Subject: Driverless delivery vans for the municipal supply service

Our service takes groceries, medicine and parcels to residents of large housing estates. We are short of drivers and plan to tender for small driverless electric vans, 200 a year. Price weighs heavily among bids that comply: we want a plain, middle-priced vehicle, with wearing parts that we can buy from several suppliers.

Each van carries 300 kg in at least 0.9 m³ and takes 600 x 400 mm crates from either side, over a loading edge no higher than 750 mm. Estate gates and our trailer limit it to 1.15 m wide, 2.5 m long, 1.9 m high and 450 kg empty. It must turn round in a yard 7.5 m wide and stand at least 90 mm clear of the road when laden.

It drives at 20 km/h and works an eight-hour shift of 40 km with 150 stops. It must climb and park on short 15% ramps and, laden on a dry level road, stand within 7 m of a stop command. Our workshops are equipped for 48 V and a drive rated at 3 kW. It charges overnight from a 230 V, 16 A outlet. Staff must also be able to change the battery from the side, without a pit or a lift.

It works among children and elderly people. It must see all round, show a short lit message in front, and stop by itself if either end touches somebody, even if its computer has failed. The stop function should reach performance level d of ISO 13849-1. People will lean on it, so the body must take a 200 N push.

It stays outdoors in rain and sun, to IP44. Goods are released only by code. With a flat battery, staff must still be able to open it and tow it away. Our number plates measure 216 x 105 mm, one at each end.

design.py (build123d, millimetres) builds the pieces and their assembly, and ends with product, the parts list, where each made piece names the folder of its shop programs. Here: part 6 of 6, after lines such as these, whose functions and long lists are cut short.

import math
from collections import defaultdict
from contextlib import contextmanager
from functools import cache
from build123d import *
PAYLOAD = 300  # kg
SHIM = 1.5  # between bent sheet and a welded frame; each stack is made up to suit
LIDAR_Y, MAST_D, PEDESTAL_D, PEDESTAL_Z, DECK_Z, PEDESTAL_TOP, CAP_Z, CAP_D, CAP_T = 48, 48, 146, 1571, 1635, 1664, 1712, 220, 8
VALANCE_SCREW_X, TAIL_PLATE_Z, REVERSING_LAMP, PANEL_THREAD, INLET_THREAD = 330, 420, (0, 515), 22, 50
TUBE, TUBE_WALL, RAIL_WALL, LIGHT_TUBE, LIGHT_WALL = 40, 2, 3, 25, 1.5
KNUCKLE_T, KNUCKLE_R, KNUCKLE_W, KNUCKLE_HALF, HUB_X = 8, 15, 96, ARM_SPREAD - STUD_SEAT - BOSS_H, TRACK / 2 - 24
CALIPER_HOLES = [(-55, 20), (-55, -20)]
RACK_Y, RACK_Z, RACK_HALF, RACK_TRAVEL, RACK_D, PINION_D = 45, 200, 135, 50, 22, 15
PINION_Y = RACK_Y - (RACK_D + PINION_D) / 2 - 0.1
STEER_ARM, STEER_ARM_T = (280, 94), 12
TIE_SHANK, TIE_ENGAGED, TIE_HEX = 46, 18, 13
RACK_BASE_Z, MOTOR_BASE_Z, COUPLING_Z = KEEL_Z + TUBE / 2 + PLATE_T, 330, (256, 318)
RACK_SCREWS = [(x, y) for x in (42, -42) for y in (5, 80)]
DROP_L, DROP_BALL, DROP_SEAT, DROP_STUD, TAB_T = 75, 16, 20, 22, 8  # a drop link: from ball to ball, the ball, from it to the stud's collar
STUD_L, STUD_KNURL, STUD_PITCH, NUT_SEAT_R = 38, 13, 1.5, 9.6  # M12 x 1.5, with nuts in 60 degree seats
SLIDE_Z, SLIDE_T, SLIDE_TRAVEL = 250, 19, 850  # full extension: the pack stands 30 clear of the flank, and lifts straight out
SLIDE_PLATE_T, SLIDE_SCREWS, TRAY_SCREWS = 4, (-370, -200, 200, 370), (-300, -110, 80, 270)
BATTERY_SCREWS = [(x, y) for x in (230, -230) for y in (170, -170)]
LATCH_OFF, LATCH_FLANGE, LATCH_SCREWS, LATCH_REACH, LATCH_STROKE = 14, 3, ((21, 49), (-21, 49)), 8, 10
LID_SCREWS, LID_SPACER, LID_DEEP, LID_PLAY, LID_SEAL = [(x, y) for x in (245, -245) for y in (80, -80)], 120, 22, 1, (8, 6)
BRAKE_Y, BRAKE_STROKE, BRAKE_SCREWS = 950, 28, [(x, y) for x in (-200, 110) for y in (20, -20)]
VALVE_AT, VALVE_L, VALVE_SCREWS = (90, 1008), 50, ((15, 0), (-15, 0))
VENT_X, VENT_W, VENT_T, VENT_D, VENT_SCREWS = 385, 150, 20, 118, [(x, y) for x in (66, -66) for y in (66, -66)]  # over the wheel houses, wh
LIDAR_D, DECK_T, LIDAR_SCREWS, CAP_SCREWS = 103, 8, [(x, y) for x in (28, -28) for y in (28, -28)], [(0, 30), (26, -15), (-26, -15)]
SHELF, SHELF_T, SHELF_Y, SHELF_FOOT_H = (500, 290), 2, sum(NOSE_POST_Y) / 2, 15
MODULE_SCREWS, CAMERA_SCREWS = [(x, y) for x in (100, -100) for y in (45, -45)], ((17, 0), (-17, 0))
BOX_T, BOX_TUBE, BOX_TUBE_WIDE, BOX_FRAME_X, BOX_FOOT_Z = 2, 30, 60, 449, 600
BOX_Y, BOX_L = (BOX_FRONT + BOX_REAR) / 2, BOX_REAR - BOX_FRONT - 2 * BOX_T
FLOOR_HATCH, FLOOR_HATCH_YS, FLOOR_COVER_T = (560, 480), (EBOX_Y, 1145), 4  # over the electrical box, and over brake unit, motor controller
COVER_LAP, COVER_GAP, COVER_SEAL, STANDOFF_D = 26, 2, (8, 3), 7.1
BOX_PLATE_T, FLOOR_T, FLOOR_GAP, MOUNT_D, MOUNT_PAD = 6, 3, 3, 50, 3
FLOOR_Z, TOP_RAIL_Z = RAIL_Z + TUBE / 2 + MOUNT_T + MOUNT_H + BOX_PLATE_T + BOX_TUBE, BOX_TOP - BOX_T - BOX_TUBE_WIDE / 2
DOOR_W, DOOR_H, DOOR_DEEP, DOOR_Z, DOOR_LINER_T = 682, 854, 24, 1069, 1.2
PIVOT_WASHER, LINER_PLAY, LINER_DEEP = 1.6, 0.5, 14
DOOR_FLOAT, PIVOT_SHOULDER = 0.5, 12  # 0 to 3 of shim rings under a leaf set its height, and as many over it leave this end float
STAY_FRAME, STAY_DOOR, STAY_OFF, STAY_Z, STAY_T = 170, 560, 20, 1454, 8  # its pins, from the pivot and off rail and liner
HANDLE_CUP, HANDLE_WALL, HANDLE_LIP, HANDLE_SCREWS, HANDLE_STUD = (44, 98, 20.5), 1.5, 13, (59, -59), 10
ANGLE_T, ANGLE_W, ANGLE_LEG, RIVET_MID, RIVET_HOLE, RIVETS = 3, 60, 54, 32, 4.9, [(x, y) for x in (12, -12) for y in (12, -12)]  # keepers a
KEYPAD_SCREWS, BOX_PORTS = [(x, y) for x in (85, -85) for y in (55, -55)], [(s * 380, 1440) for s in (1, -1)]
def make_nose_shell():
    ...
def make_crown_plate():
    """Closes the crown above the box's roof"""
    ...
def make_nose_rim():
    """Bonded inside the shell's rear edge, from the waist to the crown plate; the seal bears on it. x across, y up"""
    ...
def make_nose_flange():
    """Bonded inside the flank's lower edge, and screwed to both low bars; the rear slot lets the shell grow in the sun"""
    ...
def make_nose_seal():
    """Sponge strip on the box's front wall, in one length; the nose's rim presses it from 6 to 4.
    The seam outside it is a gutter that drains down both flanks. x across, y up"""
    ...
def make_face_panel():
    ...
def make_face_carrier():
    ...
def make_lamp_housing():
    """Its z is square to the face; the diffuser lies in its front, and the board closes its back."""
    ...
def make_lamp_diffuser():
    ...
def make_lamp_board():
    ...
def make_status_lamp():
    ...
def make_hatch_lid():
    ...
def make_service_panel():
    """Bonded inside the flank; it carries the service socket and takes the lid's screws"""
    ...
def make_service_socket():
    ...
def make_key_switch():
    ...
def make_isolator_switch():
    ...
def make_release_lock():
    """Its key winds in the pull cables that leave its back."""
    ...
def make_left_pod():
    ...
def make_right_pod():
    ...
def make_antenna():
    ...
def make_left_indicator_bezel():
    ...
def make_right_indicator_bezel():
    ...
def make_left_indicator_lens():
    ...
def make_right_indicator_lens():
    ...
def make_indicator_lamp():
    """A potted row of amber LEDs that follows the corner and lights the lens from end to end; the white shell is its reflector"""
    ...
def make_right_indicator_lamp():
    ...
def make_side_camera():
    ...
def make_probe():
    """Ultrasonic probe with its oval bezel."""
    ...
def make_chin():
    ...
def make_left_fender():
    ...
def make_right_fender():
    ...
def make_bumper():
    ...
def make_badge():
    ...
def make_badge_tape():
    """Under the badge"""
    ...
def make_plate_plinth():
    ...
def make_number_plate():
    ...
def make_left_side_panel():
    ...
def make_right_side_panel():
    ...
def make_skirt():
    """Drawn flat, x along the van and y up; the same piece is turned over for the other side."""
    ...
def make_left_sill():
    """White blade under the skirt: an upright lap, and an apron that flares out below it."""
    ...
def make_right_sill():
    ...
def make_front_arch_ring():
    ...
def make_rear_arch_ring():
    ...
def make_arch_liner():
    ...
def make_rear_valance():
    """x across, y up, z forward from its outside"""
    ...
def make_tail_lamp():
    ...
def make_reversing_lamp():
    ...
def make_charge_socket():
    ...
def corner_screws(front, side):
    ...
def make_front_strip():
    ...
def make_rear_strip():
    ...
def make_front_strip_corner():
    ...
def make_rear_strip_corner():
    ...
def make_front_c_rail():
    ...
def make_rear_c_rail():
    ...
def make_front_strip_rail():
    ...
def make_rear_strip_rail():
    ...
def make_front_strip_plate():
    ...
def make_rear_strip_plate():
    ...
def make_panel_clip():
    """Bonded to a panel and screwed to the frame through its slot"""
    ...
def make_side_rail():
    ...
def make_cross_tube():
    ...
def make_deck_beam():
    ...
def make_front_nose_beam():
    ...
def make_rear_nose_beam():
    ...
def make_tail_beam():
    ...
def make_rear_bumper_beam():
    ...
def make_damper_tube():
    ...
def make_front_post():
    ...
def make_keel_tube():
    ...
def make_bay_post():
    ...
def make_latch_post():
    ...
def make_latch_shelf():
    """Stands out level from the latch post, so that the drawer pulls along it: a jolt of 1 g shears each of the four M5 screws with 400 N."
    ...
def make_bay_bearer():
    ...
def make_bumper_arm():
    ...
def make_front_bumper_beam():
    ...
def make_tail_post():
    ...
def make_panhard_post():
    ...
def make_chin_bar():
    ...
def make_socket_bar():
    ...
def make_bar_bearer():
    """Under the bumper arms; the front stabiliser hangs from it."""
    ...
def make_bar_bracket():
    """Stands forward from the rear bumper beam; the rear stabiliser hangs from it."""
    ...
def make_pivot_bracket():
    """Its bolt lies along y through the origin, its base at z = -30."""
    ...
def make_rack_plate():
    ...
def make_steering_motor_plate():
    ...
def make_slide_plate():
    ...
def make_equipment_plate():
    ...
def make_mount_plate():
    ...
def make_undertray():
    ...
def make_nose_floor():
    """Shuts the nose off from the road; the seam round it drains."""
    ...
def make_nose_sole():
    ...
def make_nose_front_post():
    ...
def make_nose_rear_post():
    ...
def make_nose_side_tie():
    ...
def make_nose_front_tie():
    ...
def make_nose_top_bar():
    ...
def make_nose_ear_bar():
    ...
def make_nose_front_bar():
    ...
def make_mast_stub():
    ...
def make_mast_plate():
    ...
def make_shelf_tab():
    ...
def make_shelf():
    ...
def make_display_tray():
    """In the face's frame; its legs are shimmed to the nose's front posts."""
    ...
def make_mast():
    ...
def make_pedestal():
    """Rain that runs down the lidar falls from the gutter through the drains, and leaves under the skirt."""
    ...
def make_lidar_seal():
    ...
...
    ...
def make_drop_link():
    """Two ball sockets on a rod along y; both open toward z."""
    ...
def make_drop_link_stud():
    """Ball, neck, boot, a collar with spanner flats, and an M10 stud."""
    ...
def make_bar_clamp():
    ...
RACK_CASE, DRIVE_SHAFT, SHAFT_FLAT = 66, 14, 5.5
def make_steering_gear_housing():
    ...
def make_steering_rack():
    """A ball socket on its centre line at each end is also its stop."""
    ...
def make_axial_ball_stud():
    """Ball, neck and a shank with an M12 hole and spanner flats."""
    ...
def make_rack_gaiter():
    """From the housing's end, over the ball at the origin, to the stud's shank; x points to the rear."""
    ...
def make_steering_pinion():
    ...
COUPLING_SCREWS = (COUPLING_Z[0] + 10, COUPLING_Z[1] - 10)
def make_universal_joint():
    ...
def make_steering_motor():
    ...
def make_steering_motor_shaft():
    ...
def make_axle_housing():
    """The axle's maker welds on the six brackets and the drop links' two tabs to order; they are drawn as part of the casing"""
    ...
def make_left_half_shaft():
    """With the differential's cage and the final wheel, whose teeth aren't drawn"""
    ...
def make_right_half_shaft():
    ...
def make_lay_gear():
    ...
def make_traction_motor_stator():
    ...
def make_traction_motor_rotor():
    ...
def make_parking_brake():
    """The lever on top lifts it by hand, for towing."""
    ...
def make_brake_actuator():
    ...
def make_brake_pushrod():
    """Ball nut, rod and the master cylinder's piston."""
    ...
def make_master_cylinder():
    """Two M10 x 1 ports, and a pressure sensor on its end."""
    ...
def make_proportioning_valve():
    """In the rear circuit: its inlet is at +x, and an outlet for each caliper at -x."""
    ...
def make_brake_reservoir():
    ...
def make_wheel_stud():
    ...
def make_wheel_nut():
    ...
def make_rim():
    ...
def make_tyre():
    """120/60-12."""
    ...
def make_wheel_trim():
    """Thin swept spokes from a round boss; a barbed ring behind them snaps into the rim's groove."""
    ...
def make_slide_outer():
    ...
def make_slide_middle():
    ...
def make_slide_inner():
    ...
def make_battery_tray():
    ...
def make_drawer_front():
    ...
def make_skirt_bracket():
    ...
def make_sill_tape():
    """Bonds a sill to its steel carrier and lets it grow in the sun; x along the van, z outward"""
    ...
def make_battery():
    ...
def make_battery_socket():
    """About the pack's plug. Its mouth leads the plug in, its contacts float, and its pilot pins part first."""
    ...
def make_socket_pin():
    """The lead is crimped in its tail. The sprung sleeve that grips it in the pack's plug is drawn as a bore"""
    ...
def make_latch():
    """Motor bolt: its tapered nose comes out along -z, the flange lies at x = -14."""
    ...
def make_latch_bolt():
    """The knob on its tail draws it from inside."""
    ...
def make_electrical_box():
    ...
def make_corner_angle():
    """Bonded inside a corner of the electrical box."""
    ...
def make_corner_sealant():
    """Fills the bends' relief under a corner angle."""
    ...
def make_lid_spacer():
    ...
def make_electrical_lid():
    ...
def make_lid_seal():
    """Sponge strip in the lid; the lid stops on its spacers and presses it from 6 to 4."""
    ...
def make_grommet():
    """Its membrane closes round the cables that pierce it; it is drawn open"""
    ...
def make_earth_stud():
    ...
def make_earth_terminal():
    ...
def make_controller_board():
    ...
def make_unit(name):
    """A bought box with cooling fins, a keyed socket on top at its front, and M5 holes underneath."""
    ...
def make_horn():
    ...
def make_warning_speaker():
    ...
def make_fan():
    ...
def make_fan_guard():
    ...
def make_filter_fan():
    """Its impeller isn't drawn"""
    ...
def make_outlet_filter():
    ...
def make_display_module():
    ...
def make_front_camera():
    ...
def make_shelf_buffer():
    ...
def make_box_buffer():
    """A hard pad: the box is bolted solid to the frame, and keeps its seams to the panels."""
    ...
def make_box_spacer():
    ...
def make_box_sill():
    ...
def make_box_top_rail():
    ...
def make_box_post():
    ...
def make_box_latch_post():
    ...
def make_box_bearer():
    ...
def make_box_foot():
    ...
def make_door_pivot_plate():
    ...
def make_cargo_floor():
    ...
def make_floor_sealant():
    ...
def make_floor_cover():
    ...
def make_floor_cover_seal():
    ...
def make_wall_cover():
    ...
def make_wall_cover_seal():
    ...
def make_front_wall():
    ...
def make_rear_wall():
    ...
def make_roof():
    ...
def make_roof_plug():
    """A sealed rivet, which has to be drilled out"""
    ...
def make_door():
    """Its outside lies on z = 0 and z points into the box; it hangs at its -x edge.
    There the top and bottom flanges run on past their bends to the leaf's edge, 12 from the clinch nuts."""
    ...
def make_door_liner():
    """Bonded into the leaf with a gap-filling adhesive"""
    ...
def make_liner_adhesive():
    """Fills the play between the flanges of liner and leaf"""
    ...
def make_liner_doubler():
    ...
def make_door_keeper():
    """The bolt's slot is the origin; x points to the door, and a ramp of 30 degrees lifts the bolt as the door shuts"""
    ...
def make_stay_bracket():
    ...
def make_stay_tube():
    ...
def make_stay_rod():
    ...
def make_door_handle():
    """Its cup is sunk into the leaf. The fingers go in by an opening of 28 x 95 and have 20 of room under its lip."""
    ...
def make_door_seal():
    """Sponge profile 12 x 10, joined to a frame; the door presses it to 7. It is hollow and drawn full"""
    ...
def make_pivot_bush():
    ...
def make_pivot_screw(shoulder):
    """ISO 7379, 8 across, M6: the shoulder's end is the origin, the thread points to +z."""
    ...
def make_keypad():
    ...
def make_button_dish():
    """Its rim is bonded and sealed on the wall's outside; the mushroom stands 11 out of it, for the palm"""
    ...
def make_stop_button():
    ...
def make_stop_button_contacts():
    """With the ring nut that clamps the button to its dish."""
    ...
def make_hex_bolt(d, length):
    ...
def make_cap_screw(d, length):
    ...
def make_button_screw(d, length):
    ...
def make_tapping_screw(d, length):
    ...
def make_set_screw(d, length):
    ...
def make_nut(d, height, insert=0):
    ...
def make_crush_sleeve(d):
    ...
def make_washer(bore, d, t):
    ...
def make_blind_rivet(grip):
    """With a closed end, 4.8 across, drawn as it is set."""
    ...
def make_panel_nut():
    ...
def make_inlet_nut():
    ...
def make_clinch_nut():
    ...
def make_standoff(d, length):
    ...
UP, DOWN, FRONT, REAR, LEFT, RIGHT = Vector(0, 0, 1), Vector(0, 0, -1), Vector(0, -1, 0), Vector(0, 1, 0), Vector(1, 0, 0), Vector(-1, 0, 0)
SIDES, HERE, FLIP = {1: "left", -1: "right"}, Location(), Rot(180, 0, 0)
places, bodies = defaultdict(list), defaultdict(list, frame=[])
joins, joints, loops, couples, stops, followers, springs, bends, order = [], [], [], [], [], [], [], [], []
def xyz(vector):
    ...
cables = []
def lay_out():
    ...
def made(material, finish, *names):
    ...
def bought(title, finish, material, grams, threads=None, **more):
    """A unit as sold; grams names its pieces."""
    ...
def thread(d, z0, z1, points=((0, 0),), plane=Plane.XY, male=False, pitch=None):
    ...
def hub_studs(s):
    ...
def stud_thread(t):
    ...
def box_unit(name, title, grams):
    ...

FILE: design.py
def piece_list():
    steel, black, white, dark = "mild steel S235", "black paint", "white paint", "#26282c paint"
    transaxle = "transaxle 48 V 3 kW: motor with encoder, 12:1 reducer, differential and spring-applied parking brake with release lever"
    gear = "rack and pinion steering gear, 100 mm travel, with axial ball joints and gaiters"
    socket = "floating drawer socket 80 V 250 A, two poles, pilot and CAN pins, IP65 mated"
    dampers = {end: f"coil-over damper, {stroke} mm stroke, with bump rubber and rebound stop" for end, stroke in (("Front", 53), ("Rear", 80))}
    pieces = {
        **made(steel, black, "Cross tube", "Deck beam", "Front nose beam", "Rear nose beam", "Tail beam", "Rear bumper beam", "Damper tube", "Front post", "Keel tube", "Bay post", "Latch post",
               "Bay bearer", "Bumper arm", "Front bumper beam", "Tail post", "Chin bar", "Pivot bracket", "Rack plate", "Steering motor plate", "Slide plate", "Equipment plate", "Mount plate",
               "Nose sole", "Nose front post", "Nose rear post", "Nose side tie", "Nose front tie", "Nose top bar", "Nose ear bar", "Mast stub", "Mast plate", "Shelf tab",
               "Damper plate", "Battery tray", "Drawer front", "Skirt bracket", "Socket bar", "Bar bearer", "Bar bracket", "Latch shelf", "Link tab", "Nose front bar"),
        **made(steel, "zinc steel", "Door keeper", "Stay bracket"),
        **made("structural steel S355", black, "Side rail", "Panhard post", "Pivot eye", "Ball joint ring", "Wishbone leg", "Link tube", "Knuckle", "Steering arm", "Right steering arm", "Stub axle", "Stud boss"),
        **made("steel C45", "zinc steel", "Front hub", "Tie rod", "Hub washer"),
        **made("spring steel", "#b02020 paint", "Front spring", "Rear spring"),
        **made("spring steel", black, "Stabiliser bar", "Front stabiliser bar"),
        **made("aluminium 5052-H32", "aluminium", "Shelf", "Electrical box", "Corner angle", "Electrical lid", "Panel clip", "Box foot", "Door pivot plate", "Cargo floor", "Floor cover", "Wall cover", "Door liner", "Liner doubler", "Nose floor"),
        **made("aluminium 5052-H32", black, "Display tray", "Front strip plate", "Rear strip plate", "Front strip rail", "Rear strip rail", "Sun cap"),
        **made("aluminium 5052-H32", white, "Front wall", "Rear wall", "Roof", "Door", "Hatch lid"),
        **made("aluminium 5052-H32", "#c9cdf0 paint", "Number plate"),
        **made("aluminium 6063-T6", "aluminium", "Box sill", "Box top rail", "Box post", "Box latch post", "Box bearer"),
        **made("aluminium 6061-T6", "aluminium", "Mast", "Box spacer"),
        **made("aluminium 6061-T6", black, "Pedestal"),
        **made("ABS", white, "Nose shell", "Crown plate", "Chin", "Left fender", "Right fender", "Left side panel", "Right side panel", "Left sill", "Right sill", "Rear valance"),
        **made("ABS", dark, "Bumper", "Skirt"),
        **made("ABS", "black plastic", "Face carrier", "Front arch ring", "Rear arch ring", "Arch liner", "Undertray", "Service panel", "Nose flange"),
        **made("ABS", "white plastic", "Nose rim"),
        **made("acrylic", "#0b0c0e clear", "Face panel"),
        **made("acrylic", "white plastic", "Lamp diffuser"),
        **made("ASA", "black plastic", "Lamp housing", "Left pod", "Right pod", "Left indicator bezel", "Right indicator bezel", "Badge", "Plate plinth"),
        **made("PC", "#8d9094 clear", "Left indicator lens", "Right indicator lens"),
        **made("FR4", "green plastic", "Controller board"),
        **made("FR4", "white plastic", "Lamp board"),
        **bought("rubber pivot bush 28 x 30 with sleeve 10 x 40", "black rubber", "steel", {"Rubber bush": 55, "Rubber bush sleeve": 40}),
        **bought("sealed spherical bush 28 x 30 with sleeve 10 x 40", "zinc steel", "steel", {"Spherical bush": 65, "Spherical bush ball": 45}),
        **bought("press-in ball joint 36 mm, knurled, M12 stud with 1:10 taper, with boot", "zinc steel", "steel", {"Ball joint housing": 150, "Ball stud": 110}, {"Ball stud": stud_thread(KNUCKLE_T)}),
        **bought("tie rod end M12, M12 stud with 1:10 taper, with boot", "zinc steel", "steel", {"Tie rod end": 130, "Tie rod stud": 110},
                 {"Tie rod stud": stud_thread(STEER_ARM_T), "Tie rod end": thread(12, TIE_SHANK, TIE_SHANK - TIE_ENGAGED - 8, plane=Plane.YZ)}),
        **bought(dampers["Front"], black, "steel", {"Front damper body": 750, "Front damper rod": 420}, {"Front damper body": thread(SEAT_THREAD, 72, 110, male=True)}),
        **bought(dampers["Rear"], black, "steel", {"Rear damper body": 750, "Rear damper rod": 430}, {"Rear damper body": thread(SEAT_THREAD, 72, 110, male=True)}),
        **bought(dampers["Front"], "black rubber", "rubber NR", {"Front bump rubber": 35}),
        **bought(dampers["Rear"], "black rubber", "rubber NR", {"Rear bump rubber": 35}),
        **bought("spring collar M48 x 1.5", "aluminium", "aluminium", {"Spring collar": 70}, {"Spring collar": thread(SEAT_THREAD, 6, -10)}),
        **bought("sealed double-row wheel bearing 25 x 52 x 37", "steel", "steel", {"Hub bearing outer ring": 200, "Hub bearing inner ring": 120}),
        **bought("bore circlip DIN 472 52 x 2, groove 55 x 2.15", "blackened steel", "spring steel", {"Circlip": 8}, flexible=True),
        **bought("brake disc 180 x 6, 4 x 100", "steel", "cast iron", {"Brake disc": 1350}),
        **bought("hydraulic disc brake caliper with pads, 30 mm piston", black, "aluminium", {"Caliper": 750}, {"Caliper": thread(8, 0, 15, CALIPER_HOLES)}),
        **bought("hydraulic disc brake caliper with pads, 22 mm piston", black, "aluminium", {"Rear caliper": 700}, {"Rear caliper": thread(8, 0, 15, CALIPER_HOLES)}),
        **bought("brake proportioning valve, knee 15 bar, slope 0.25, one inlet and two outlets M10 x 1", "aluminium", "aluminium", {"Proportioning valve": 170}, {"Proportioning valve": thread(5, 0, 12, VALVE_SCREWS)}),
        **bought("steel wheel 12 x 4, 4 x 100, with tubeless tyre 120/60-12", "#1c1d20 paint", "steel", {"Rim": 3900}),
        **bought("steel wheel 12 x 4, 4 x 100, with tubeless tyre 120/60-12", "black rubber", "rubber", {"Tyre": 3600}),
        **bought("wheel trim 12 inch, swept spokes", "#6c7078 plastic", "ABS", {"Wheel trim": 130}),
        **bought("knurled wheel stud M12 x 1.5 x 38, class 10.9", "blackened steel", "steel", {"Wheel stud": 42}, {"Wheel stud": thread(12, -STUD_L, -10, male=True, pitch=STUD_PITCH)}),
        **bought("wheel nut M12 x 1.5, 60 degree cone, class 10", "zinc steel", "steel", {"Wheel nut": 26}, {"Wheel nut": thread(12, -4, 13, pitch=STUD_PITCH)}),
        **bought("slit stabiliser bush for an 18 mm bar, 80 Shore A", "black rubber", "rubber NR", {"Bar bush": 30}),
        **bought("two-piece clamp collar 18 x 32 x 10", "zinc steel", "steel", {"Bar collar": 42}),
        **bought("stabiliser drop link, 75 mm, two sealed ball joints of 28 degrees with M10 studs", black, "steel", {"Drop link": 95, "Drop link stud": 45},
                 {"Drop link stud": thread(10, DROP_SEAT + DROP_STUD, DROP_SEAT, male=True)}),
        **bought("saddle clamp for a stabiliser bush, holes 64 apart", "zinc steel", "steel", {"Bar clamp": 80}),
        **bought(gear, "black rubber", "rubber CR", {"Rack gaiter": 40}),
        **bought(gear, "aluminium", "steel", {"Steering gear housing": 1000, "Steering rack": 920, "Steering pinion": 180, "Axial ball stud": 85},
                 {"Steering gear housing": thread(8, RACK_BASE_Z, RACK_BASE_Z + 14, RACK_SCREWS)}),
        **bought("universal joint, bores 14 with flat", "zinc steel", "steel", {"Universal joint": 210}, {"Universal joint": thread(5, 14, SHAFT_FLAT, [(PINION_Y, z) for z in COUPLING_SCREWS], Plane.YZ)}),
        **bought("servo gear motor 48 V 400 W with 20:1 worm gearbox, absolute encoder and CAN driver", black, "aluminium", {"Steering motor": 3400, "Steering motor shaft": 420}),
        **bought(transaxle, black, "steel", {"Axle housing": 13500, "Left half shaft": 6200, "Right half shaft": 3400, "Lay gear": 950},
                 {"Left half shaft": hub_studs(1), "Right half shaft": hub_studs(-1)}),
        **bought(transaxle, "aluminium", "steel", {"Traction motor stator": 8500, "Traction motor rotor": 4600, "Parking brake": 3000}),
        **bought("electric brake cylinder 12 V 150 W: servo motor, ball screw, tandem master cylinder and pressure sensor", "aluminium", "aluminium",
                 {"Brake actuator": 2500, "Brake pushrod": 420, "Master cylinder": 560, "Brake reservoir": 160}, {"Brake actuator": thread(6, 0, 12, BRAKE_SCREWS)}),
        **bought("heavy ball-bearing drawer slide 850 x 76 x 19, full extension, 180 kg a pair", "zinc steel", "steel", {"Slide outer": 1900, "Slide middle": 1400, "Slide inner": 1000},
                 {"Slide outer": thread(6, 0, -6, [(x, 0) for x in SLIDE_SCREWS], Plane.XZ), "Slide inner": thread(6, -SLIDE_T, -9.1, [(x, 0) for x in TRAY_SCREWS], Plane.XZ)}),
        **bought("lithium iron phosphate battery 48 V 100 Ah with management board, 250 A fuse, thermistors, isolator, pilot-loop contactor and drawer plug, IP65", "#2b3f66 paint", "steel", {"Battery": 46000}, {"Battery": thread(6, 0, 14, BATTERY_SCREWS)}),
        **bought(socket, "#d8601a plastic", "PA6", {"Battery socket": 420}),
        **bought(socket, "copper", "copper", {"Socket pin": 43}),
        **bought("geared motor bolt 12 V 0.6 A, 40 N, 10 mm stroke, spring return, with release knob, pull-cable release and a position switch on CAN", "zinc steel", "steel", {"Latch": 170, "Latch bolt": 55}),
        **box_unit("Buffer battery", "sealed lead battery 12 V 7 Ah in its open holder, with a 30 A fuse and a thermistor", 2300),
        **box_unit("Buffer charger", "DC backup module 12 V 30 A: charges a lead battery with at most 2 A, temperature compensated, and switches to it without a break", 260),
        **box_unit("Converter 12 V", "DC converter 48 V to 13.8 V 30 A, with enable input", 750),
        **box_unit("Converter 24 V", "DC converter 48 V to 24 V 15 A, with enable input", 420),
        **box_unit("Contactor", "contactor 48 V 200 A, 12 V coil, with precharge resistor", 480),
        **box_unit("Main fuse", "fuse holder with fuse 80 V 200 A, four branch fuses 20 A and a minus bar", 420),
        **box_unit("Battery guard", "battery guard 12 V 65 A, remote switched, cuts off under 11.5 V", 120),
        **box_unit("Safety relay", "safety relay unit 12 V 3 W, PL d: two-channel stop input, two 8.2 kOhm edge inputs, interlock input, manual reset, instant and delayed contacts 6 A", 320),
        **box_unit("Lamp distributor", "distribution box 12 V 4 A, one 5-pole inlet and five 2-pole outlets, IP67", 140),
        **box_unit("Radio receiver", "remote-control receiver 12 V with CAN, IP65", 50),
        **box_unit("Traction controller", "motor controller 48 V 250 A peak with CAN, IP67", 2400),
        **box_unit("Charger", "on-board charger 230 V to 58.4 V 15 A, isolated, with a 10 A input fuse, IP67", 2100),
        **box_unit("Computer", "driving computer 24 V 150 W, with a 12 V 6 A output, IP65", 4300),
        **box_unit("Router", "cellular router 12 V 8 W, IP54", 280),
        **box_unit("Ethernet switch", "Ethernet switch 12 V 5 W, 8 ports with passive power, IP54", 240),
        **box_unit("Inertial unit", "inertial unit with dual satellite receiver 12 V 3 W, IP67", 110),
        **bought("filter fan 150 x 150, 24 V 10 W, 100 m3/h, IP54", "#9a9da2 plastic", "ABS", {"Filter fan": 480}, {"Filter fan": thread(4, 0, 11, VENT_SCREWS)}),
        **bought("outlet filter 150 x 150, IP54", "#9a9da2 plastic", "ABS", {"Outlet filter": 170}, {"Outlet filter": thread(4, 0, 11, VENT_SCREWS)}),
        **bought("fan 120 x 25, 24 V 4 W, IP55", "black plastic", "PBT", {"Fan": 160}),
        **bought("wire finger guard for a 120 mm fan", "chrome", "steel", {"Fan guard": 35}),
        **bought("LED display module 32 x 16, 7.62 pitch, 12 V 12 W, potted", "#17181a plastic", "PC", {"Display module": 260}, {"Display module": thread(4, 0, 9, MODULE_SCREWS)}),
        **bought("Ethernet camera 12 V 2 W", "black plastic", "aluminium", {"Front camera": 90}, {"Front camera": thread(4, 0, 9, CAMERA_SCREWS)}),
        **bought("flush fisheye camera 12 V 2 W, IP67", "black plastic", "PC", {"Side camera": 60}),
        **bought("ultrasonic probe 12 V with CAN and bezel, IP67", "#1d1e21 plastic", "PBT", {"Probe": 25}),
        **bought("satellite antenna 94 mm, IP67", "black plastic", "ASA", {"Antenna": 120}),
        **bought("LED status lamp 12 V 1 W", "#cfd6d8 plastic", "PC", {"Status lamp": 12}),
        **bought("panel Ethernet socket for a 22 mm hole", "black plastic", "PA6", {"Service socket": 20}),
        **bought("lockable rotary isolator switch 60 V 6 A, M22 x 1.5, IP65", "#c0281e plastic", "PA6", {"Isolator switch": 40}, {"Isolator switch": thread(PANEL_THREAD, -30, 0, male=True)}),
        **bought("keyed release lock for up to four pull cables, 15 mm pull, M22 x 1.5", "chrome", "zinc", {"Release lock": 90}, {"Release lock": thread(PANEL_THREAD, -30, 0, male=True)}),
        **bought("flush key switch off-on-reset, three poles, 60 V 2 A, M22 x 1.5, IP65", "chrome", "zinc", {"Key switch": 45}, {"Key switch": thread(PANEL_THREAD, -30, 0, male=True)}),
        **bought("panel nut M22 x 1.5, serrated", "black plastic", "PA6", {"Panel nut": 2}, {"Panel nut": thread(PANEL_THREAD, 0, 6)}),
        **bought("panel nut M50 x 1.5, serrated", "black plastic", "PA6", {"Inlet nut": 10}, {"Inlet nut": thread(INLET_THREAD, 0, 8)}),
        **bought("flexible amber LED lamp 170 x 14, 12 V 2.5 W, self-adhesive, IP67", "#d9d6cc plastic", "silicone", {"Indicator lamp": 8, "Right indicator lamp": 8}),
        **bought("LED tail, stop and indicator lamp 12 V 4 W", "#a51616 plastic", "PC", {"Tail lamp": 130}, {"Tail lamp": thread(PANEL_THREAD, -20, 0, male=True)}),
        **bought("LED reversing lamp with an 87 dB beeper, 12 V 5 W, IP67", "#e4e6e8 plastic", "PC", {"Reversing lamp": 90}, {"Reversing lamp": thread(PANEL_THREAD, -20, 0, male=True)}),
        **bought("disc horn 12 V 1.5 A, 105 dB, with its foot", black, "steel", {"Horn": 190}),
        **bought("pedestrian warning speaker with amplifier and CAN, 12 V 6 W, IP67, with its foot", "black plastic", "PBT", {"Warning speaker": 260}),
        **bought("charging inlet 230 V 16 A with cap and plug switch, IP55", "black plastic", "PA6", {"Charge socket": 140}, {"Charge socket": thread(INLET_THREAD, -45, 0, male=True)}),
        **bought("16-line lidar 12 V 9 W with its own motor, IP67", "#202226 paint", "aluminium", {"Lidar housing": 560, "Lidar rotor": 300},
                 {"Lidar housing": thread(4, 0, 12, LIDAR_SCREWS) + thread(4, CAP_Z - DECK_Z, CAP_Z - DECK_Z - 11, CAP_SCREWS)}),
        **bought("keypad with screen, code reader and CAN, 12 V 4 W, IP65", "#1d1e21 plastic", "PC", {"Keypad": 420}, {"Keypad": thread(4, 0, 9, KEYPAD_SCREWS)}),
        **bought("emergency stop switch, 40 mm mushroom head on a 22 mm bush, 2 NC, IP65", "#c0281e plastic", "PA6", {"Stop button": 30, "Stop button contacts": 30},
                 {"Stop button": thread(22, -13, 0, male=True), "Stop button contacts": thread(22, -BOX_T, -13.5)}),
        **bought("recessed dish 110 x 26 for a 22 mm push button", "#e0b818 paint", "aluminium", {"Button dish": 100}),
        **bought("safety contact edge 36 x 22 with T foot, 0.78 m, plugs at both ends", "black rubber", "rubber EPDM", {"Front strip": 490}),
        **bought("safety contact edge 36 x 22 with T foot, 0.76 m, plugs at both ends", "black rubber", "rubber EPDM", {"Rear strip": 480}),
        **bought("moulded switching corner for a safety edge 36 x 22, radius 118, with a socket for the 8.2 kOhm end resistor", "black rubber", "rubber EPDM", {"Front strip corner": 160},
                 {"Front strip corner": [hole for seat in corner_screws(True, 1) for hole in thread(5, 0, 8, plane=seat)]}),
        **bought("moulded switching corner for a safety edge 36 x 22, radius 58, with a socket for the 8.2 kOhm end resistor", "black rubber", "rubber EPDM", {"Rear strip corner": 160},
                 {"Rear strip corner": [hole for seat in corner_screws(False, 1) for hole in thread(5, 0, 8, plane=seat)]}),
        **bought("C rail 20 x 8 for a safety edge, 0.76 m, curved to a radius of 1,370", "zinc steel", "steel", {"Front C rail": 235}),
        **bought("C rail 20 x 8 for a safety edge, 0.76 m", "zinc steel", "steel", {"Rear C rail": 235}),
        **bought("recessed pull handle 136 x 50, 23 deep, two M5 studs, with gasket", "black plastic", "PA6", {"Door handle": 42},
                 {"Door handle": thread(5, -HANDLE_STUD, 0, [(0, y) for y in HANDLE_SCREWS], male=True)}),
        **bought("hollow sponge door seal 12 x 10, 15 N a metre, self-adhesive", "black rubber", "foam", {"Door seal": 70}),
        **bought("sponge strip 8 x 3, self-adhesive, 2.1 m", "black rubber", "foam", {"Floor cover seal": 8}),
        **bought("sponge strip 8 x 3, self-adhesive, 2.8 m", "black rubber", "foam", {"Wall cover seal": 10}),
        **bought("silicone sealant, bead 3 x 3", "#9a9da2 plastic", "silicone", {"Floor sealant": 45}),
        **bought("two-part polyurethane resin adhesive, 18 ml", "#9a9da2 plastic", "polyurethane resin", {"Liner adhesive": 22}),
        **bought("silicone sealant, 0.6 ml", "#9a9da2 plastic", "silicone", {"Corner sealant": 0.6}),
        **bought("sponge strip 8 x 6, self-adhesive, 2 m", "black rubber", "foam", {"Lid seal": 14}),
        **bought("closed-cell sponge strip 8 x 6, self-adhesive, 2.8 m", "#9a9da2 rubber", "foam", {"Nose seal": 20}),
        **bought("sealed blind rivet 4.8 x 8, dome, aluminium, grip 1 to 3", white, "aluminium", {"Roof plug": 1}, set=True),
        **bought("sealed blind rivet 4.8 x 10, dome, aluminium, grip 4 to 6", "aluminium", "aluminium", {"Rivet 4.8x10": 1.2}, set=True),
        **bought("sealed blind rivet 4.8 x 12, dome, aluminium, grip 6 to 8", "aluminium", "aluminium", {"Rivet 4.8x12": 1.3}, set=True),
        **bought("shim washers 6.4 x 18, stack of 0 to 3 mm", "stainless steel", "stainless steel", {"Shim": 2.6}),
        **bought("telescopic friction door stay, 392 to 680 mm, with cushioned end stop", "zinc steel", "steel", {"Stay tube": 160, "Stay rod": 145}),
        **bought("hexagon spacer M5 x 120, 8 across flats, tapped at both ends", "zinc steel", "steel", {"Lid spacer": 48}, {"Lid spacer": thread(5, 0, 12) + thread(5, LID_SPACER, LID_SPACER - 12)}),
        **bought("steel spacer sleeve 10 x 6.4 x 40", "zinc steel", "steel", {"Crush sleeve M6": 15}),
        **bought("steel spacer sleeve 14 x 8.4 x 40", "zinc steel", "steel", {"Crush sleeve M8": 31}),
        **bought("bare ring terminal 2.5 mm2, M6", "zinc steel", "copper", {"Earth terminal": 1.5}),
        **bought("double-sided foam tape 3 x 0.6", "black rubber", "foam", {"Badge tape": 0.5}),
        **bought("double-sided acrylic foam tape 50 x 2, 0.45 m", "black rubber", "foam", {"Sill tape": 32}),
        **bought("rubber collar seal for a 48 mm mast", "black rubber", "rubber EPDM", {"Mast seal": 15}),
        **bought("O-ring 62 x 2, 70 Shore A", "black rubber", "rubber EPDM", {"Lidar seal": 0.8}),
        **bought("snap-in grommet, 25 mm hole, 19 mm bore, 2 mm panel", "black rubber", "rubber EPDM", {"Grommet": 3}, flexible=True),
        **bought("snap-in grommet, 16 mm hole, 10 mm bore, 5 mm panel", "black rubber", "rubber EPDM", {"Cable bush": 2}, flexible=True),
        **bought("rubber buffer 20 x 15, two M6 studs", "black rubber", "rubber NR", {"Shelf buffer": 16}, {"Shelf buffer": thread(6, -10, 0, male=True) + thread(6, SHELF_FOOT_H + 12, SHELF_FOOT_H, male=True)}),
        **bought("fabric-reinforced bearing pad 50 x 11 x 3", "#4a3a28 plastic", "phenolic laminate", {"Box buffer": 7.5}),
        **bought("flanged plain bush 8 x 10 x 5.5, flange 15, plastic", "#d8d2b8 plastic", "acetal", {"Pivot bush": 0.4}),
        **bought("shoulder screw ISO 7379 8 x 8, M6", "stainless steel", "stainless steel", {"Pivot screw": 10}, {"Pivot screw": thread(6, 11, 0, male=True)}),
        **bought("shoulder screw ISO 7379 8 x 12, M6", "stainless steel", "stainless steel", {"Long pivot screw": 12}, {"Long pivot screw": thread(6, 11, 0, male=True)}),
        **bought("shim washers DIN 988 8 x 14, stack of 0 to 3 mm", "stainless steel", "stainless steel", {"Pivot shim": 1.2}),
        **{name: {"bought": size} for name, size in {
            "Bolt M10x65": "ISO4017 M10x65", "Bolt M10x25": "ISO4017 M10x25", "Washer M6": "ISO7089 M6", "Bolt M8x16": "ISO4017 M8x16", "Bolt M8x20": "ISO4017 M8x20", "Bolt M8x60": "ISO4017 M8x60",
            "Cap screw M8x25": "ISO4762 M8x25", "Cap screw M6x55": "ISO4762 M6x55", "Cap screw M5x16": "ISO4762 M5x16", "Cap screw M4x35": "ISO4762 M4x35",
            "Button screw M6x12": "ISO7380 M6x12", "Button screw M6x10": "ISO7380 M6x10", "Button screw M5x10": "ISO7380 M5x10", "Button screw M4x16": "ISO7380 M4x16",
            "Button screw M4x12": "ISO7380 M4x12", "Button screw M4x10": "ISO7380 M4x10", "Button screw M4x8": "ISO7380 M4x8", "Button screw M3x6": "ISO7380 M3x6", "Set screw M5x8": "ISO4026 M5x8",
            "Tapping screw 4.8x16": "TAPPING 4.8x16", "Tapping screw 4.2x16": "TAPPING 4.2x16", "Tapping screw 4.2x13": "TAPPING 4.2x13", "Tapping screw 2.9x9.5": "TAPPING 2.9x9.5",
            "Lock nut M4": "ISO10511 M4", "Lock nut M5": "ISO7040 M5", "Lock nut M6": "ISO7040 M6", "Lock nut M8": "ISO7040 M8", "Lock nut M10": "ISO7040 M10", "Lock nut M12": "ISO7040 M12", "Lock nut M16": "ISO7040 M16",
            "Thin nut M12": "ISO4035 M12", "Clinch nut": "CLINCH M6", "Earth stud": "STUD M6x16",
            "Standoff M3x10": "STANDOFF M3x10", "Standoff M4x4": "STANDOFF M4x4", "Standoff M4x5": "STANDOFF M4x5"}.items()}}
    return pieces


def copies(name, piece):
    return [place * piece for place in places[name]]


if __name__ == "__main__":
    lay_out()
    assembly = Compound(children=[
        *copies("Side rail", make_side_rail()),  # Side rail
        *copies("Cross tube", make_cross_tube()),  # Cross tube
        *copies("Front nose beam", make_front_nose_beam()),  # Front nose beam
        *copies("Rear nose beam", make_rear_nose_beam()),  # Rear nose beam
        *copies("Deck beam", make_deck_beam()),  # Deck beam
        *copies("Tail beam", make_tail_beam()),  # Tail beam
        *copies("Chin bar", make_chin_bar()),  # Chin bar
        *copies("Equipment plate", make_equipment_plate()),  # Equipment plate
        *copies("Mount plate", make_mount_plate()),  # Mount plate
        *copies("Damper tube", make_damper_tube()),  # Damper tube
        *copies("Pivot bracket", make_pivot_bracket()),  # Pivot bracket
        *copies("Front post", make_front_post()),  # Front post
        *copies("Bay post", make_bay_post()),  # Bay post
        *copies("Tail post", make_tail_post()),  # Tail post
        *copies("Latch post", make_latch_post()),  # Latch post
        *copies("Latch shelf", make_latch_shelf()),  # Latch shelf
        *copies("Rear bumper beam", make_rear_bumper_beam()),  # Rear bumper beam
        *copies("Bar bracket", make_bar_bracket()),  # Bar bracket
        *copies("Socket bar", make_socket_bar()),  # Socket bar
        *copies("Panhard post", make_panhard_post()),  # Panhard post
        *copies("Bay bearer", make_bay_bearer()),  # Bay bearer
        *copies("Slide plate", make_slide_plate()),  # Slide plate
        *copies("Steering motor plate", make_steering_motor_plate()),  # Steering motor plate
        *copies("Keel tube", make_keel_tube()),  # Keel tube
        *copies("Bumper arm", make_bumper_arm()),  # Bumper arm
        *copies("Bar bearer", make_bar_bearer()),  # Bar bearer
        *copies("Rack plate", make_rack_plate()),  # Rack plate
        *copies("Front bumper beam", make_front_bumper_beam()),  # Front bumper beam
        *copies("Earth stud", make_earth_stud()),  # Earth stud

        *copies("Earth terminal", make_earth_terminal()),  # Earth terminal
        *copies("Lock nut M6", make_nut(6, 5.2, 1.8)),  # Lock nut M6
        *copies("Traction controller", make_unit("Traction controller")),  # Traction controller
        *copies("Button screw M5x10", make_button_screw(5, 10)),  # Button screw M5x10
        *copies("Charger", make_unit("Charger")),  # Charger
        *copies("Brake actuator", make_brake_actuator()),  # Brake actuator
        *copies("Brake pushrod", make_brake_pushrod()),  # Brake pushrod
        *copies("Master cylinder", make_master_cylinder()),  # Master cylinder
        *copies("Brake reservoir", make_brake_reservoir()),  # Brake reservoir
        *copies("Proportioning valve", make_proportioning_valve()),  # Proportioning valve
        *copies("Button screw M6x12", make_button_screw(6, 12)),  # Button screw M6x12
        *copies("Electrical box", make_electrical_box()),  # Electrical box
        *copies("Corner angle", make_corner_angle()),  # Corner angle
        *copies("Corner sealant", make_corner_sealant()),  # Corner sealant
        *copies("Standoff M3x10", make_standoff(3, 10)),  # Standoff M3x10
        *copies("Controller board", make_controller_board()),  # Controller board
        *copies("Button screw M3x6", make_button_screw(3, 6)),  # Button screw M3x6
        *copies("Buffer battery", make_unit("Buffer battery")),  # Buffer battery
        *copies("Buffer charger", make_unit("Buffer charger")),  # Buffer charger
        *copies("Converter 12 V", make_unit("Converter 12 V")),  # Converter 12 V
        *copies("Converter 24 V", make_unit("Converter 24 V")),  # Converter 24 V
        *copies("Contactor", make_unit("Contactor")),  # Contactor
        *copies("Main fuse", make_unit("Main fuse")),  # Main fuse
        *copies("Safety relay", make_unit("Safety relay")),  # Safety relay
        *copies("Battery guard", make_unit("Battery guard")),  # Battery guard
        *copies("Lid spacer", make_lid_spacer()),  # Lid spacer
        *copies("Shim", make_washer(6.4, 18, SHIM)),  # Shim
        *copies("Cap screw M6x55", make_cap_screw(6, 55)),  # Cap screw M6x55
        *copies("Crush sleeve M6", make_crush_sleeve(6)),  # Crush sleeve M6
        *copies("Grommet", make_grommet()),  # Grommet
        *copies("Electrical lid", make_electrical_lid()),  # Electrical lid
        *copies("Lid seal", make_lid_seal()),  # Lid seal
        *copies("Steering gear housing", make_steering_gear_housing()),  # Steering gear housing
        *copies("Steering rack", make_steering_rack()),  # Steering rack
        *copies("Steering pinion", make_steering_pinion()),  # Steering pinion
        *copies("Axial ball stud", make_axial_ball_stud()),  # Axial ball stud
        *copies("Rack gaiter", make_rack_gaiter()),  # Rack gaiter
        *copies("Bolt M8x16", make_hex_bolt(8, 16)),  # Bolt M8x16
        *copies("Universal joint", make_universal_joint()),  # Universal joint
        *copies("Steering motor", make_steering_motor()),  # Steering motor
        *copies("Steering motor shaft", make_steering_motor_shaft()),  # Steering motor shaft
        *copies("Cap screw M8x25", make_cap_screw(8, 25)),  # Cap screw M8x25
        *copies("Lock nut M8", make_nut(8, 6.8, 2.4)),  # Lock nut M8
        *copies("Set screw M5x8", make_set_screw(5, 8)),  # Set screw M5x8
        *copies("Ball joint ring", make_ball_joint_ring()),  # Ball joint ring
        *copies("Wishbone leg", make_wishbone_leg()),  # Wishbone leg
        *copies("Pivot eye", make_pivot_eye()),  # Pivot eye
        *copies("Damper plate", make_damper_plate()),  # Damper plate
        *copies("Link tab", make_link_tab()),  # Link tab
        *copies("Rubber bush", make_rubber_bush()),  # Rubber bush
        *copies("Rubber bush sleeve", make_rubber_bush_sleeve()),  # Rubber bush sleeve
        *copies("Ball joint housing", make_ball_joint_housing()),  # Ball joint housing
        *copies("Ball stud", make_ball_stud()),  # Ball stud
        *copies("Bolt M10x65", make_hex_bolt(10, 65)),  # Bolt M10x65
        *copies("Lock nut M10", make_nut(10, 8.4, 3)),  # Lock nut M10
        *copies("Front damper body", make_front_damper_body()),  # Front damper body
        *copies("Front damper rod", make_front_damper_rod()),  # Front damper rod
        *copies("Front bump rubber", make_bump_rubber()),  # Front bump rubber
        *copies("Front spring", make_front_spring()),  # Front spring
        *copies("Spring collar", make_spring_collar()),  # Spring collar
        *copies("Knuckle", make_knuckle()),  # Knuckle
        *copies("Stud boss", make_stud_boss()),  # Stud boss
        *copies("Stub axle", make_stub_axle()),  # Stub axle
        *copies("Steering arm", make_steering_arm()),  # Steering arm
        *copies("Right steering arm", make_right_steering_arm()),  # Right steering arm
        *copies("Lock nut M12", make_nut(12, 10.8, 3.6)),  # Lock nut M12
        *copies("Tie rod", make_tie_rod()),  # Tie rod
        *copies("Thin nut M12", make_nut(12, 6)),  # Thin nut M12
        *copies("Tie rod end", make_tie_rod_end()),  # Tie rod end
        *copies("Tie rod stud", make_tie_rod_stud()),  # Tie rod stud
        *copies("Front hub", make_front_hub()),  # Front hub
        *copies("Hub bearing outer ring", make_hub_bearing_outer_ring()),  # Hub bearing outer ring
        *copies("Hub bearing inner ring", make_hub_bearing_inner_ring()),  # Hub bearing inner ring
        *copies("Circlip", make_circlip()),  # Circlip
        *copies("Wheel stud", make_wheel_stud()),  # Wheel stud
        *copies("Hub washer", make_hub_washer()),  # Hub washer
        *copies("Lock nut M16", make_nut(16, 14.8, 4.8)),  # Lock nut M16
        *copies("Brake disc", make_brake_disc()),  # Brake disc
        *copies("Caliper", make_caliper("Caliper")),  # Caliper
        *copies("Rear caliper", make_caliper("Rear caliper")),  # Rear caliper
        *copies("Bolt M8x20", make_hex_bolt(8, 20)),  # Bolt M8x20
        *copies("Rim", make_rim()),  # Rim
        *copies("Tyre", make_tyre()),  # Tyre
        *copies("Wheel nut", make_wheel_nut()),  # Wheel nut
        *copies("Wheel trim", make_wheel_trim()),  # Wheel trim
        *copies("Link tube", make_link_tube()),  # Link tube
        *copies("Spherical bush", make_spherical_bush()),  # Spherical bush
        *copies("Spherical bush ball", make_spherical_bush_ball()),  # Spherical bush ball
        *copies("Axle housing", make_axle_housing()),  # Axle housing
        *copies("Left half shaft", make_left_half_shaft()),  # Left half shaft
        *copies("Right half shaft", make_right_half_shaft()),  # Right half shaft
        *copies("Lay gear", make_lay_gear()),  # Lay gear
        *copies("Traction motor stator", make_traction_motor_stator()),  # Traction motor stator
        *copies("Traction motor rotor", make_traction_motor_rotor()),  # Traction motor rotor
        *copies("Parking brake", make_parking_brake()),  # Parking brake
        *copies("Rear damper body", make_rear_damper_body()),  # Rear damper body
        *copies("Rear damper rod", make_rear_damper_rod()),  # Rear damper rod
        *copies("Rear bump rubber", make_bump_rubber()),  # Rear bump rubber
        *copies("Rear spring", make_rear_spring()),  # Rear spring
        *copies("Bar clamp", make_bar_clamp()),  # Bar clamp
        *copies("Bar bush", make_bar_bush()),  # Bar bush
        *copies("Bar collar", make_bar_collar()),  # Bar collar
        *copies("Drop link", make_drop_link()),  # Drop link
        *copies("Drop link stud", make_drop_link_stud()),  # Drop link stud
        *copies("Front stabiliser bar", make_front_stabiliser_bar()),  # Front stabiliser bar
        *copies("Stabiliser bar", make_stabiliser_bar()),  # Stabiliser bar
        *copies("Skirt bracket", make_skirt_bracket()),  # Skirt bracket
        *copies("Tapping screw 4.8x16", make_tapping_screw(4.8, 16)),  # Tapping screw 4.8x16
        *copies("Sill tape", make_sill_tape()),  # Sill tape
        *copies("Left sill", make_left_sill()),  # Left sill
        *copies("Skirt", make_skirt()),  # Skirt
        *copies("Battery tray", make_battery_tray()),  # Battery tray
        *copies("Drawer front", make_drawer_front()),  # Drawer front
        *copies("Slide outer", make_slide_outer()),  # Slide outer
        *copies("Slide middle", make_slide_middle()),  # Slide middle
        *copies("Slide inner", make_slide_inner()),  # Slide inner
        *copies("Button screw M6x10", make_button_screw(6, 10)),  # Button screw M6x10
        *copies("Battery", make_battery()),  # Battery
        *copies("Battery socket", make_battery_socket()),  # Battery socket
        *copies("Socket pin", make_socket_pin()),  # Socket pin
        *copies("Latch", make_latch()),  # Latch
        *copies("Latch bolt", make_latch_bolt()),  # Latch bolt
        *copies("Right sill", make_right_sill()),  # Right sill
        *copies("Undertray", make_undertray()),  # Undertray
        *copies("Bumper", make_bumper()),  # Bumper
        *copies("Panel clip", make_panel_clip()),  # Panel clip
        *copies("Plate plinth", make_plate_plinth()),  # Plate plinth
        *copies("Number plate", make_number_plate()),  # Number plate
        *copies("Tapping screw 4.2x13", make_tapping_screw(4.2, 13)),  # Tapping screw 4.2x13
        *copies("Front strip plate", make_front_strip_plate()),  # Front strip plate
        *copies("Front strip rail", make_front_strip_rail()),  # Front strip rail
        *copies("Front strip", make_front_strip()),  # Front strip
        *copies("Front strip corner", make_front_strip_corner()),  # Front strip corner
        *copies("Front C rail", make_front_c_rail()),  # Front C rail
        *copies("Chin", make_chin()),  # Chin
        *copies("Badge tape", make_badge_tape()),  # Badge tape
        *copies("Badge", make_badge()),  # Badge
        *copies("Probe", make_probe()),  # Probe
        *copies("Rear valance", make_rear_valance()),  # Rear valance
        *copies("Tail lamp", make_tail_lamp()),  # Tail lamp
        *copies("Reversing lamp", make_reversing_lamp()),  # Reversing lamp
        *copies("Horn", make_horn()),  # Horn
        *copies("Warning speaker", make_warning_speaker()),  # Warning speaker
        *copies("Panel nut", make_panel_nut()),  # Panel nut
        *copies("Charge socket", make_charge_socket()),  # Charge socket
        *copies("Inlet nut", make_inlet_nut()),  # Inlet nut
        *copies("Key switch", make_key_switch()),  # Key switch
        *copies("Isolator switch", make_isolator_switch()),  # Isolator switch
        *copies("Release lock", make_release_lock()),  # Release lock
        *copies("Button screw M4x12", make_button_screw(4, 12)),  # Button screw M4x12
        *copies("Lock nut M4", make_nut(4, 3.2, 1.8)),  # Lock nut M4
        *copies("Lock nut M5", make_nut(5, 4.7, 1.5)),  # Lock nut M5
        *copies("Rear strip plate", make_rear_strip_plate()),  # Rear strip plate
        *copies("Rear strip rail", make_rear_strip_rail()),  # Rear strip rail
        *copies("Rear strip", make_rear_strip()),  # Rear strip
        *copies("Rear strip corner", make_rear_strip_corner()),  # Rear strip corner
        *copies("Rear C rail", make_rear_c_rail()),  # Rear C rail
        *copies("Nose floor", make_nose_floor()),  # Nose floor
        *copies("Filter fan", make_filter_fan()),  # Filter fan
        *copies("Outlet filter", make_outlet_filter()),  # Outlet filter
        *copies("Lamp distributor", make_unit("Lamp distributor")),  # Lamp distributor
        *copies("Left fender", make_left_fender()),  # Left fender
        *copies("Front arch ring", make_front_arch_ring()),  # Front arch ring
        *copies("Arch liner", make_arch_liner()),  # Arch liner
        *copies("Left side panel", make_left_side_panel()),  # Left side panel
        *copies("Rear arch ring", make_rear_arch_ring()),  # Rear arch ring
        *copies("Right fender", make_right_fender()),  # Right fender
        *copies("Right side panel", make_right_side_panel()),  # Right side panel
        *copies("Nose front post", make_nose_front_post()),  # Nose front post
        *copies("Nose side tie", make_nose_side_tie()),  # Nose side tie
        *copies("Nose rear post", make_nose_rear_post()),  # Nose rear post
        *copies("Nose sole", make_nose_sole()),  # Nose sole
        *copies("Shelf tab", make_shelf_tab()),  # Shelf tab
        *copies("Nose front tie", make_nose_front_tie()),  # Nose front tie
        *copies("Nose ear bar", make_nose_ear_bar()),  # Nose ear bar
        *copies("Nose front bar", make_nose_front_bar()),  # Nose front bar
        *copies("Nose top bar", make_nose_top_bar()),  # Nose top bar
        *copies("Mast stub", make_mast_stub()),  # Mast stub
        *copies("Mast plate", make_mast_plate()),  # Mast plate
        *copies("Cable bush", make_cable_bush()),  # Cable bush
        *copies("Bolt M8x60", make_hex_bolt(8, 60)),  # Bolt M8x60
        *copies("Crush sleeve M8", make_crush_sleeve(8)),  # Crush sleeve M8
        *copies("Shelf buffer", make_shelf_buffer()),  # Shelf buffer
        *copies("Shelf", make_shelf()),  # Shelf
        *copies("Computer", make_unit("Computer")),  # Computer
        *copies("Router", make_unit("Router")),  # Router
        *copies("Ethernet switch", make_unit("Ethernet switch")),  # Ethernet switch
        *copies("Inertial unit", make_unit("Inertial unit")),  # Inertial unit
        *copies("Radio receiver", make_unit("Radio receiver")),  # Radio receiver
        *copies("Fan", make_fan()),  # Fan
        *copies("Fan guard", make_fan_guard()),  # Fan guard
        *copies("Cap screw M4x35", make_cap_screw(4, 35)),  # Cap screw M4x35
        *copies("Display tray", make_display_tray()),  # Display tray
        *copies("Display module", make_display_module()),  # Display module
        *copies("Button screw M4x10", make_button_screw(4, 10)),  # Button screw M4x10
        *copies("Front camera", make_front_camera()),  # Front camera
        *copies("Nose shell", make_nose_shell()),  # Nose shell
        *copies("Face carrier", make_face_carrier()),  # Face carrier
        *copies("Face panel", make_face_panel()),  # Face panel
        *copies("Lamp housing", make_lamp_housing()),  # Lamp housing
        *copies("Lamp diffuser", make_lamp_diffuser()),  # Lamp diffuser
        *copies("Lamp board", make_lamp_board()),  # Lamp board
        *copies("Tapping screw 2.9x9.5", make_tapping_screw(2.9, 9.5)),  # Tapping screw 2.9x9.5
        *copies("Status lamp", make_status_lamp()),  # Status lamp
        *copies("Left pod", make_left_pod()),  # Left pod
        *copies("Antenna", make_antenna()),  # Antenna
        *copies("Left indicator bezel", make_left_indicator_bezel()),  # Left indicator bezel
        *copies("Left indicator lens", make_left_indicator_lens()),  # Left indicator lens
        *copies("Indicator lamp", make_indicator_lamp()),  # Indicator lamp
        *copies("Right indicator lamp", make_right_indicator_lamp()),  # Right indicator lamp
        *copies("Side camera", make_side_camera()),  # Side camera
        *copies("Right pod", make_right_pod()),  # Right pod
        *copies("Right indicator bezel", make_right_indicator_bezel()),  # Right indicator bezel
        *copies("Right indicator lens", make_right_indicator_lens()),  # Right indicator lens
        *copies("Service panel", make_service_panel()),  # Service panel
        *copies("Service socket", make_service_socket()),  # Service socket
        *copies("Hatch lid", make_hatch_lid()),  # Hatch lid
        *copies("Tapping screw 4.2x16", make_tapping_screw(4.2, 16)),  # Tapping screw 4.2x16
        *copies("Mast seal", make_mast_seal()),  # Mast seal
        *copies("Mast", make_mast()),  # Mast
        *copies("Pedestal", make_pedestal()),  # Pedestal
        *copies("Lidar seal", make_lidar_seal()),  # Lidar seal
        *copies("Cap screw M5x16", make_cap_screw(5, 16)),  # Cap screw M5x16
        *copies("Lidar housing", make_lidar_housing()),  # Lidar housing
        *copies("Lidar rotor", make_lidar_rotor()),  # Lidar rotor
        *copies("Button screw M4x16", make_button_screw(4, 16)),  # Button screw M4x16
        *copies("Sun cap", make_sun_cap()),  # Sun cap
        *copies("Crown plate", make_crown_plate()),  # Crown plate
        *copies("Nose rim", make_nose_rim()),  # Nose rim
        *copies("Nose flange", make_nose_flange()),  # Nose flange
        *copies("Nose seal", make_nose_seal()),  # Nose seal
        *copies("Box sill", make_box_sill()),  # Box sill
        *copies("Box bearer", make_box_bearer()),  # Box bearer
        *copies("Box foot", make_box_foot()),  # Box foot
        *copies("Box post", make_box_post()),  # Box post
        *copies("Box latch post", make_box_latch_post()),  # Box latch post
        *copies("Box top rail", make_box_top_rail()),  # Box top rail
        *copies("Door pivot plate", make_door_pivot_plate()),  # Door pivot plate
        *copies("Box buffer", make_box_buffer()),  # Box buffer
        *copies("Box spacer", make_box_spacer()),  # Box spacer
        *copies("Cargo floor", make_cargo_floor()),  # Cargo floor
        *copies("Standoff M4x5", make_standoff(4, 5)),  # Standoff M4x5
        *copies("Front wall", make_front_wall()),  # Front wall
        *copies("Standoff M4x4", make_standoff(4, 4)),  # Standoff M4x4
        *copies("Floor cover seal", make_floor_cover_seal()),  # Floor cover seal
        *copies("Floor cover", make_floor_cover()),  # Floor cover
        *copies("Button screw M4x8", make_button_screw(4, 8)),  # Button screw M4x8
        *copies("Wall cover seal", make_wall_cover_seal()),  # Wall cover seal
        *copies("Wall cover", make_wall_cover()),  # Wall cover
        *copies("Rear wall", make_rear_wall()),  # Rear wall
        *copies("Liner adhesive", make_liner_adhesive()),  # Liner adhesive
        *copies("Floor sealant", make_floor_sealant()),  # Floor sealant
        *copies("Keypad", make_keypad()),  # Keypad
        *copies("Stop button", make_stop_button()),  # Stop button
        *copies("Stop button contacts", make_stop_button_contacts()),  # Stop button contacts
        *copies("Button dish", make_button_dish()),  # Button dish
        *copies("Door seal", make_door_seal()),  # Door seal
        *copies("Pivot bush", make_pivot_bush()),  # Pivot bush
        *copies("Door", make_door()),  # Door
        *copies("Clinch nut", make_clinch_nut()),  # Clinch nut
        *copies("Door handle", make_door_handle()),  # Door handle
        *copies("Door liner", make_door_liner()),  # Door liner
        *copies("Door keeper", make_door_keeper()),  # Door keeper
        *copies("Liner doubler", make_liner_doubler()),  # Liner doubler
        *copies("Stay bracket", make_stay_bracket()),  # Stay bracket
        *copies("Stay tube", make_stay_tube()),  # Stay tube
        *copies("Stay rod", make_stay_rod()),  # Stay rod
        *copies("Rivet 4.8x10", make_blind_rivet(ANGLE_T + TUBE_WALL)),  # Rivet 4.8x10
        *copies("Rivet 4.8x12", make_blind_rivet(ANGLE_T + DOOR_LINER_T + BOX_T)),  # Rivet 4.8x12
        *copies("Washer M6", make_washer(6.4, 12, PIVOT_WASHER)),  # Washer M6
        *copies("Pivot screw", make_pivot_screw(STAY_T)),  # Pivot screw
        *copies("Long pivot screw", make_pivot_screw(PIVOT_SHOULDER)),  # Long pivot screw
        *copies("Pivot shim", make_washer(8.1, 14, SHIM)),  # Pivot shim
        *copies("Roof", make_roof()),  # Roof
        *copies("Roof plug", make_roof_plug()),  # Roof plug
        *copies("Bolt M10x25", make_hex_bolt(10, 25)),  # Bolt M10x25
    ])
    bolts = [one["name"] for one in joints if one["name"].endswith("bolt")]
    product = {
        "name": "Autonomous delivery van",
        "yearly": 200,
        "pieces": piece_list(),
        "bodies": dict(bodies), "joins": joins, "joints": joints, "loops": loops, "couples": couples, "stops": stops, "followers": followers, "springs": springs, "bends": bends, "order": order,
        "rolls": {"along": xyz(FRONT), "wheels": [[f"{side} {end} wheel", f"Tyre-{2 * i + j + 1}"] for i, end in enumerate(("front", "rear")) for j, side in enumerate(SIDES.values())]},
        "drives": [
            {"joint": "steering", "by": ["Steering motor-1", "Steering motor shaft-1"], "rated": 2100, "peak": 4000, "speed": 115},  # 1.27 N m at 3,000 rpm, 20:1 at 62%, on a 15 mm pinion
            {"joint": "left rear wheel", "by": ["Traction motor stator-1", "Traction motor rotor-1"], "rated": 110, "peak": 320, "speed": 1440, "brake": True},  # 9.5 N m x 12; the differential shares it between both rear wheels
            {"joint": "brake", "by": ["Brake actuator-1", "Brake pushrod-1"], "rated": 1500, "peak": 2000, "speed": 90},
            {"joint": "lidar", "by": ["Lidar housing-1", "Lidar rotor-1"], "rated": 0.01, "peak": 0.02, "speed": 3600},
            *({"joint": name, "by": [f"Latch-{k}", f"Latch bolt-{k}"], "rated": 40, "peak": 60, "speed": 35} for k, name in enumerate(bolts, 1))],
        "tools": [{"on": "Floor cover-2", "at": [0, BOX_Y, FLOOR_Z + FLOOR_T + COVER_GAP + FLOOR_COVER_T], "payload_kg": PAYLOAD}],
        "carries": [{"on": ["Cargo floor-1", "Floor cover-1", "Floor cover-2"], "newtons": round(9.81 * PAYLOAD, -1)}],
        # 48 V, 70 A rated and 200 A peak, in 50 mm2 cores: battery (management board, fuse, contactor) > drawer socket > main fuse > contactor > motor controller > minus bar > drawer socket.
        #   The pack's own contactor needs its pilot loop, through the socket and the isolator on the valance. Three phases go to the traction motor; encoder and thermistor return in a cable of their own.
        #   Four 20 A branch fuses ahead of the contactor guard the leads to the steering motor (10 A), both converters and the charger.
        # 230 V, 4 A: inlet > charger (fused, isolated) > 15 A to its branch fuse. The inlet's earth goes to the charger's case and, in a wire of its own, to a stud on bare metal of the frame.
        # 24 V, 15 A: converter > computer (7 A), its fan and the filter fan.
        # 12 V, 30 A, in 2.5 mm2 cores: converter > buffer charger > battery guard > controller board (15 A blade fuse, and a fuse for each lead) and brake cylinder (12 A for 0.3 s). The buffer charger gives the
        #   buffer battery at most 2 A, and draws on it if the converter fails. The board switches the contactor coil (0.5 A), the parking brake (2 A), tail lamps (0.7 A, dimmed except when braking),
        #   reversing lamp and beeper (0.4 A), horn (1.5 A), six bolts (0.6 A each; the drawer's two together) and, through the lamp distributor, both lamp boards, indicators and status lamp (1.3 A).
        #   Probes, warning speaker, keypad, computer and radio receiver hang on its body bus, brake cylinder and steering on its chassis bus, motor controller and battery on its traction bus.
        #   Display (2 A), switch (1.8 A), router (0.7 A) and inertial unit take 12 V at the computer, each by a lead of its own; lidar and cameras take it from the switch, in their Ethernet cables.
        # Key switch: its cable ends at the battery guard, and cores go on to both converters' enable inputs and the safety relay's reset. Off, it leaves the 12 V and 24 V rails dead.
        # Safety relay: it watches both stop buttons on two channels, each contact edge by its resistor, and the inlet's plug switch, and stays tripped until the key resets it. It opens at once the feed to
        #   the contactor coil, and the brake cylinder's release line, which gives the rated 53 bar: laden, the van stands within 2 s. Its delayed contacts open after 3 s: only then does the parking brake drop,
        #   and the steering lose its enable line.
        # With no power at all, the release locks draw the six bolts and lift the parking brake.
        "cables": cables,
        "spec": {"size": [1038, 2224, 1722], "grams": 380000, "volts": 48, "watts": 3000, "ip": 44, "run_hours": 8},
        "show": [
            {"light": True, "seconds": 0.3},
            {"move": {"roll": 900, "lidar": 540}, "seconds": 1.5},
            {"move": {"steering": RACK_TRAVEL, "roll": 1200, "lidar": 720}, "seconds": 0.9},
            {"move": {"steering": -RACK_TRAVEL, "roll": 1500, "lidar": 1080}, "seconds": 1.4},
            {"move": {"steering": 0, "roll": 1700, "lidar": 1260, "brake": BRAKE_STROKE}, "seconds": 0.9},
            {"move": {"left front door bolt": LATCH_STROKE, "left rear door bolt": LATCH_STROKE}, "seconds": 0.3},
            {"move": {"left front door": 100, "left rear door": 100, "lidar": 1620}, "seconds": 1.3},
            {"move": {"left front door": 0, "left rear door": 0, "lidar": 1980}, "seconds": 1.3},
            {"move": {"left front door bolt": 0, "left rear door bolt": 0, "brake": 0}, "seconds": 0.4}],
    }
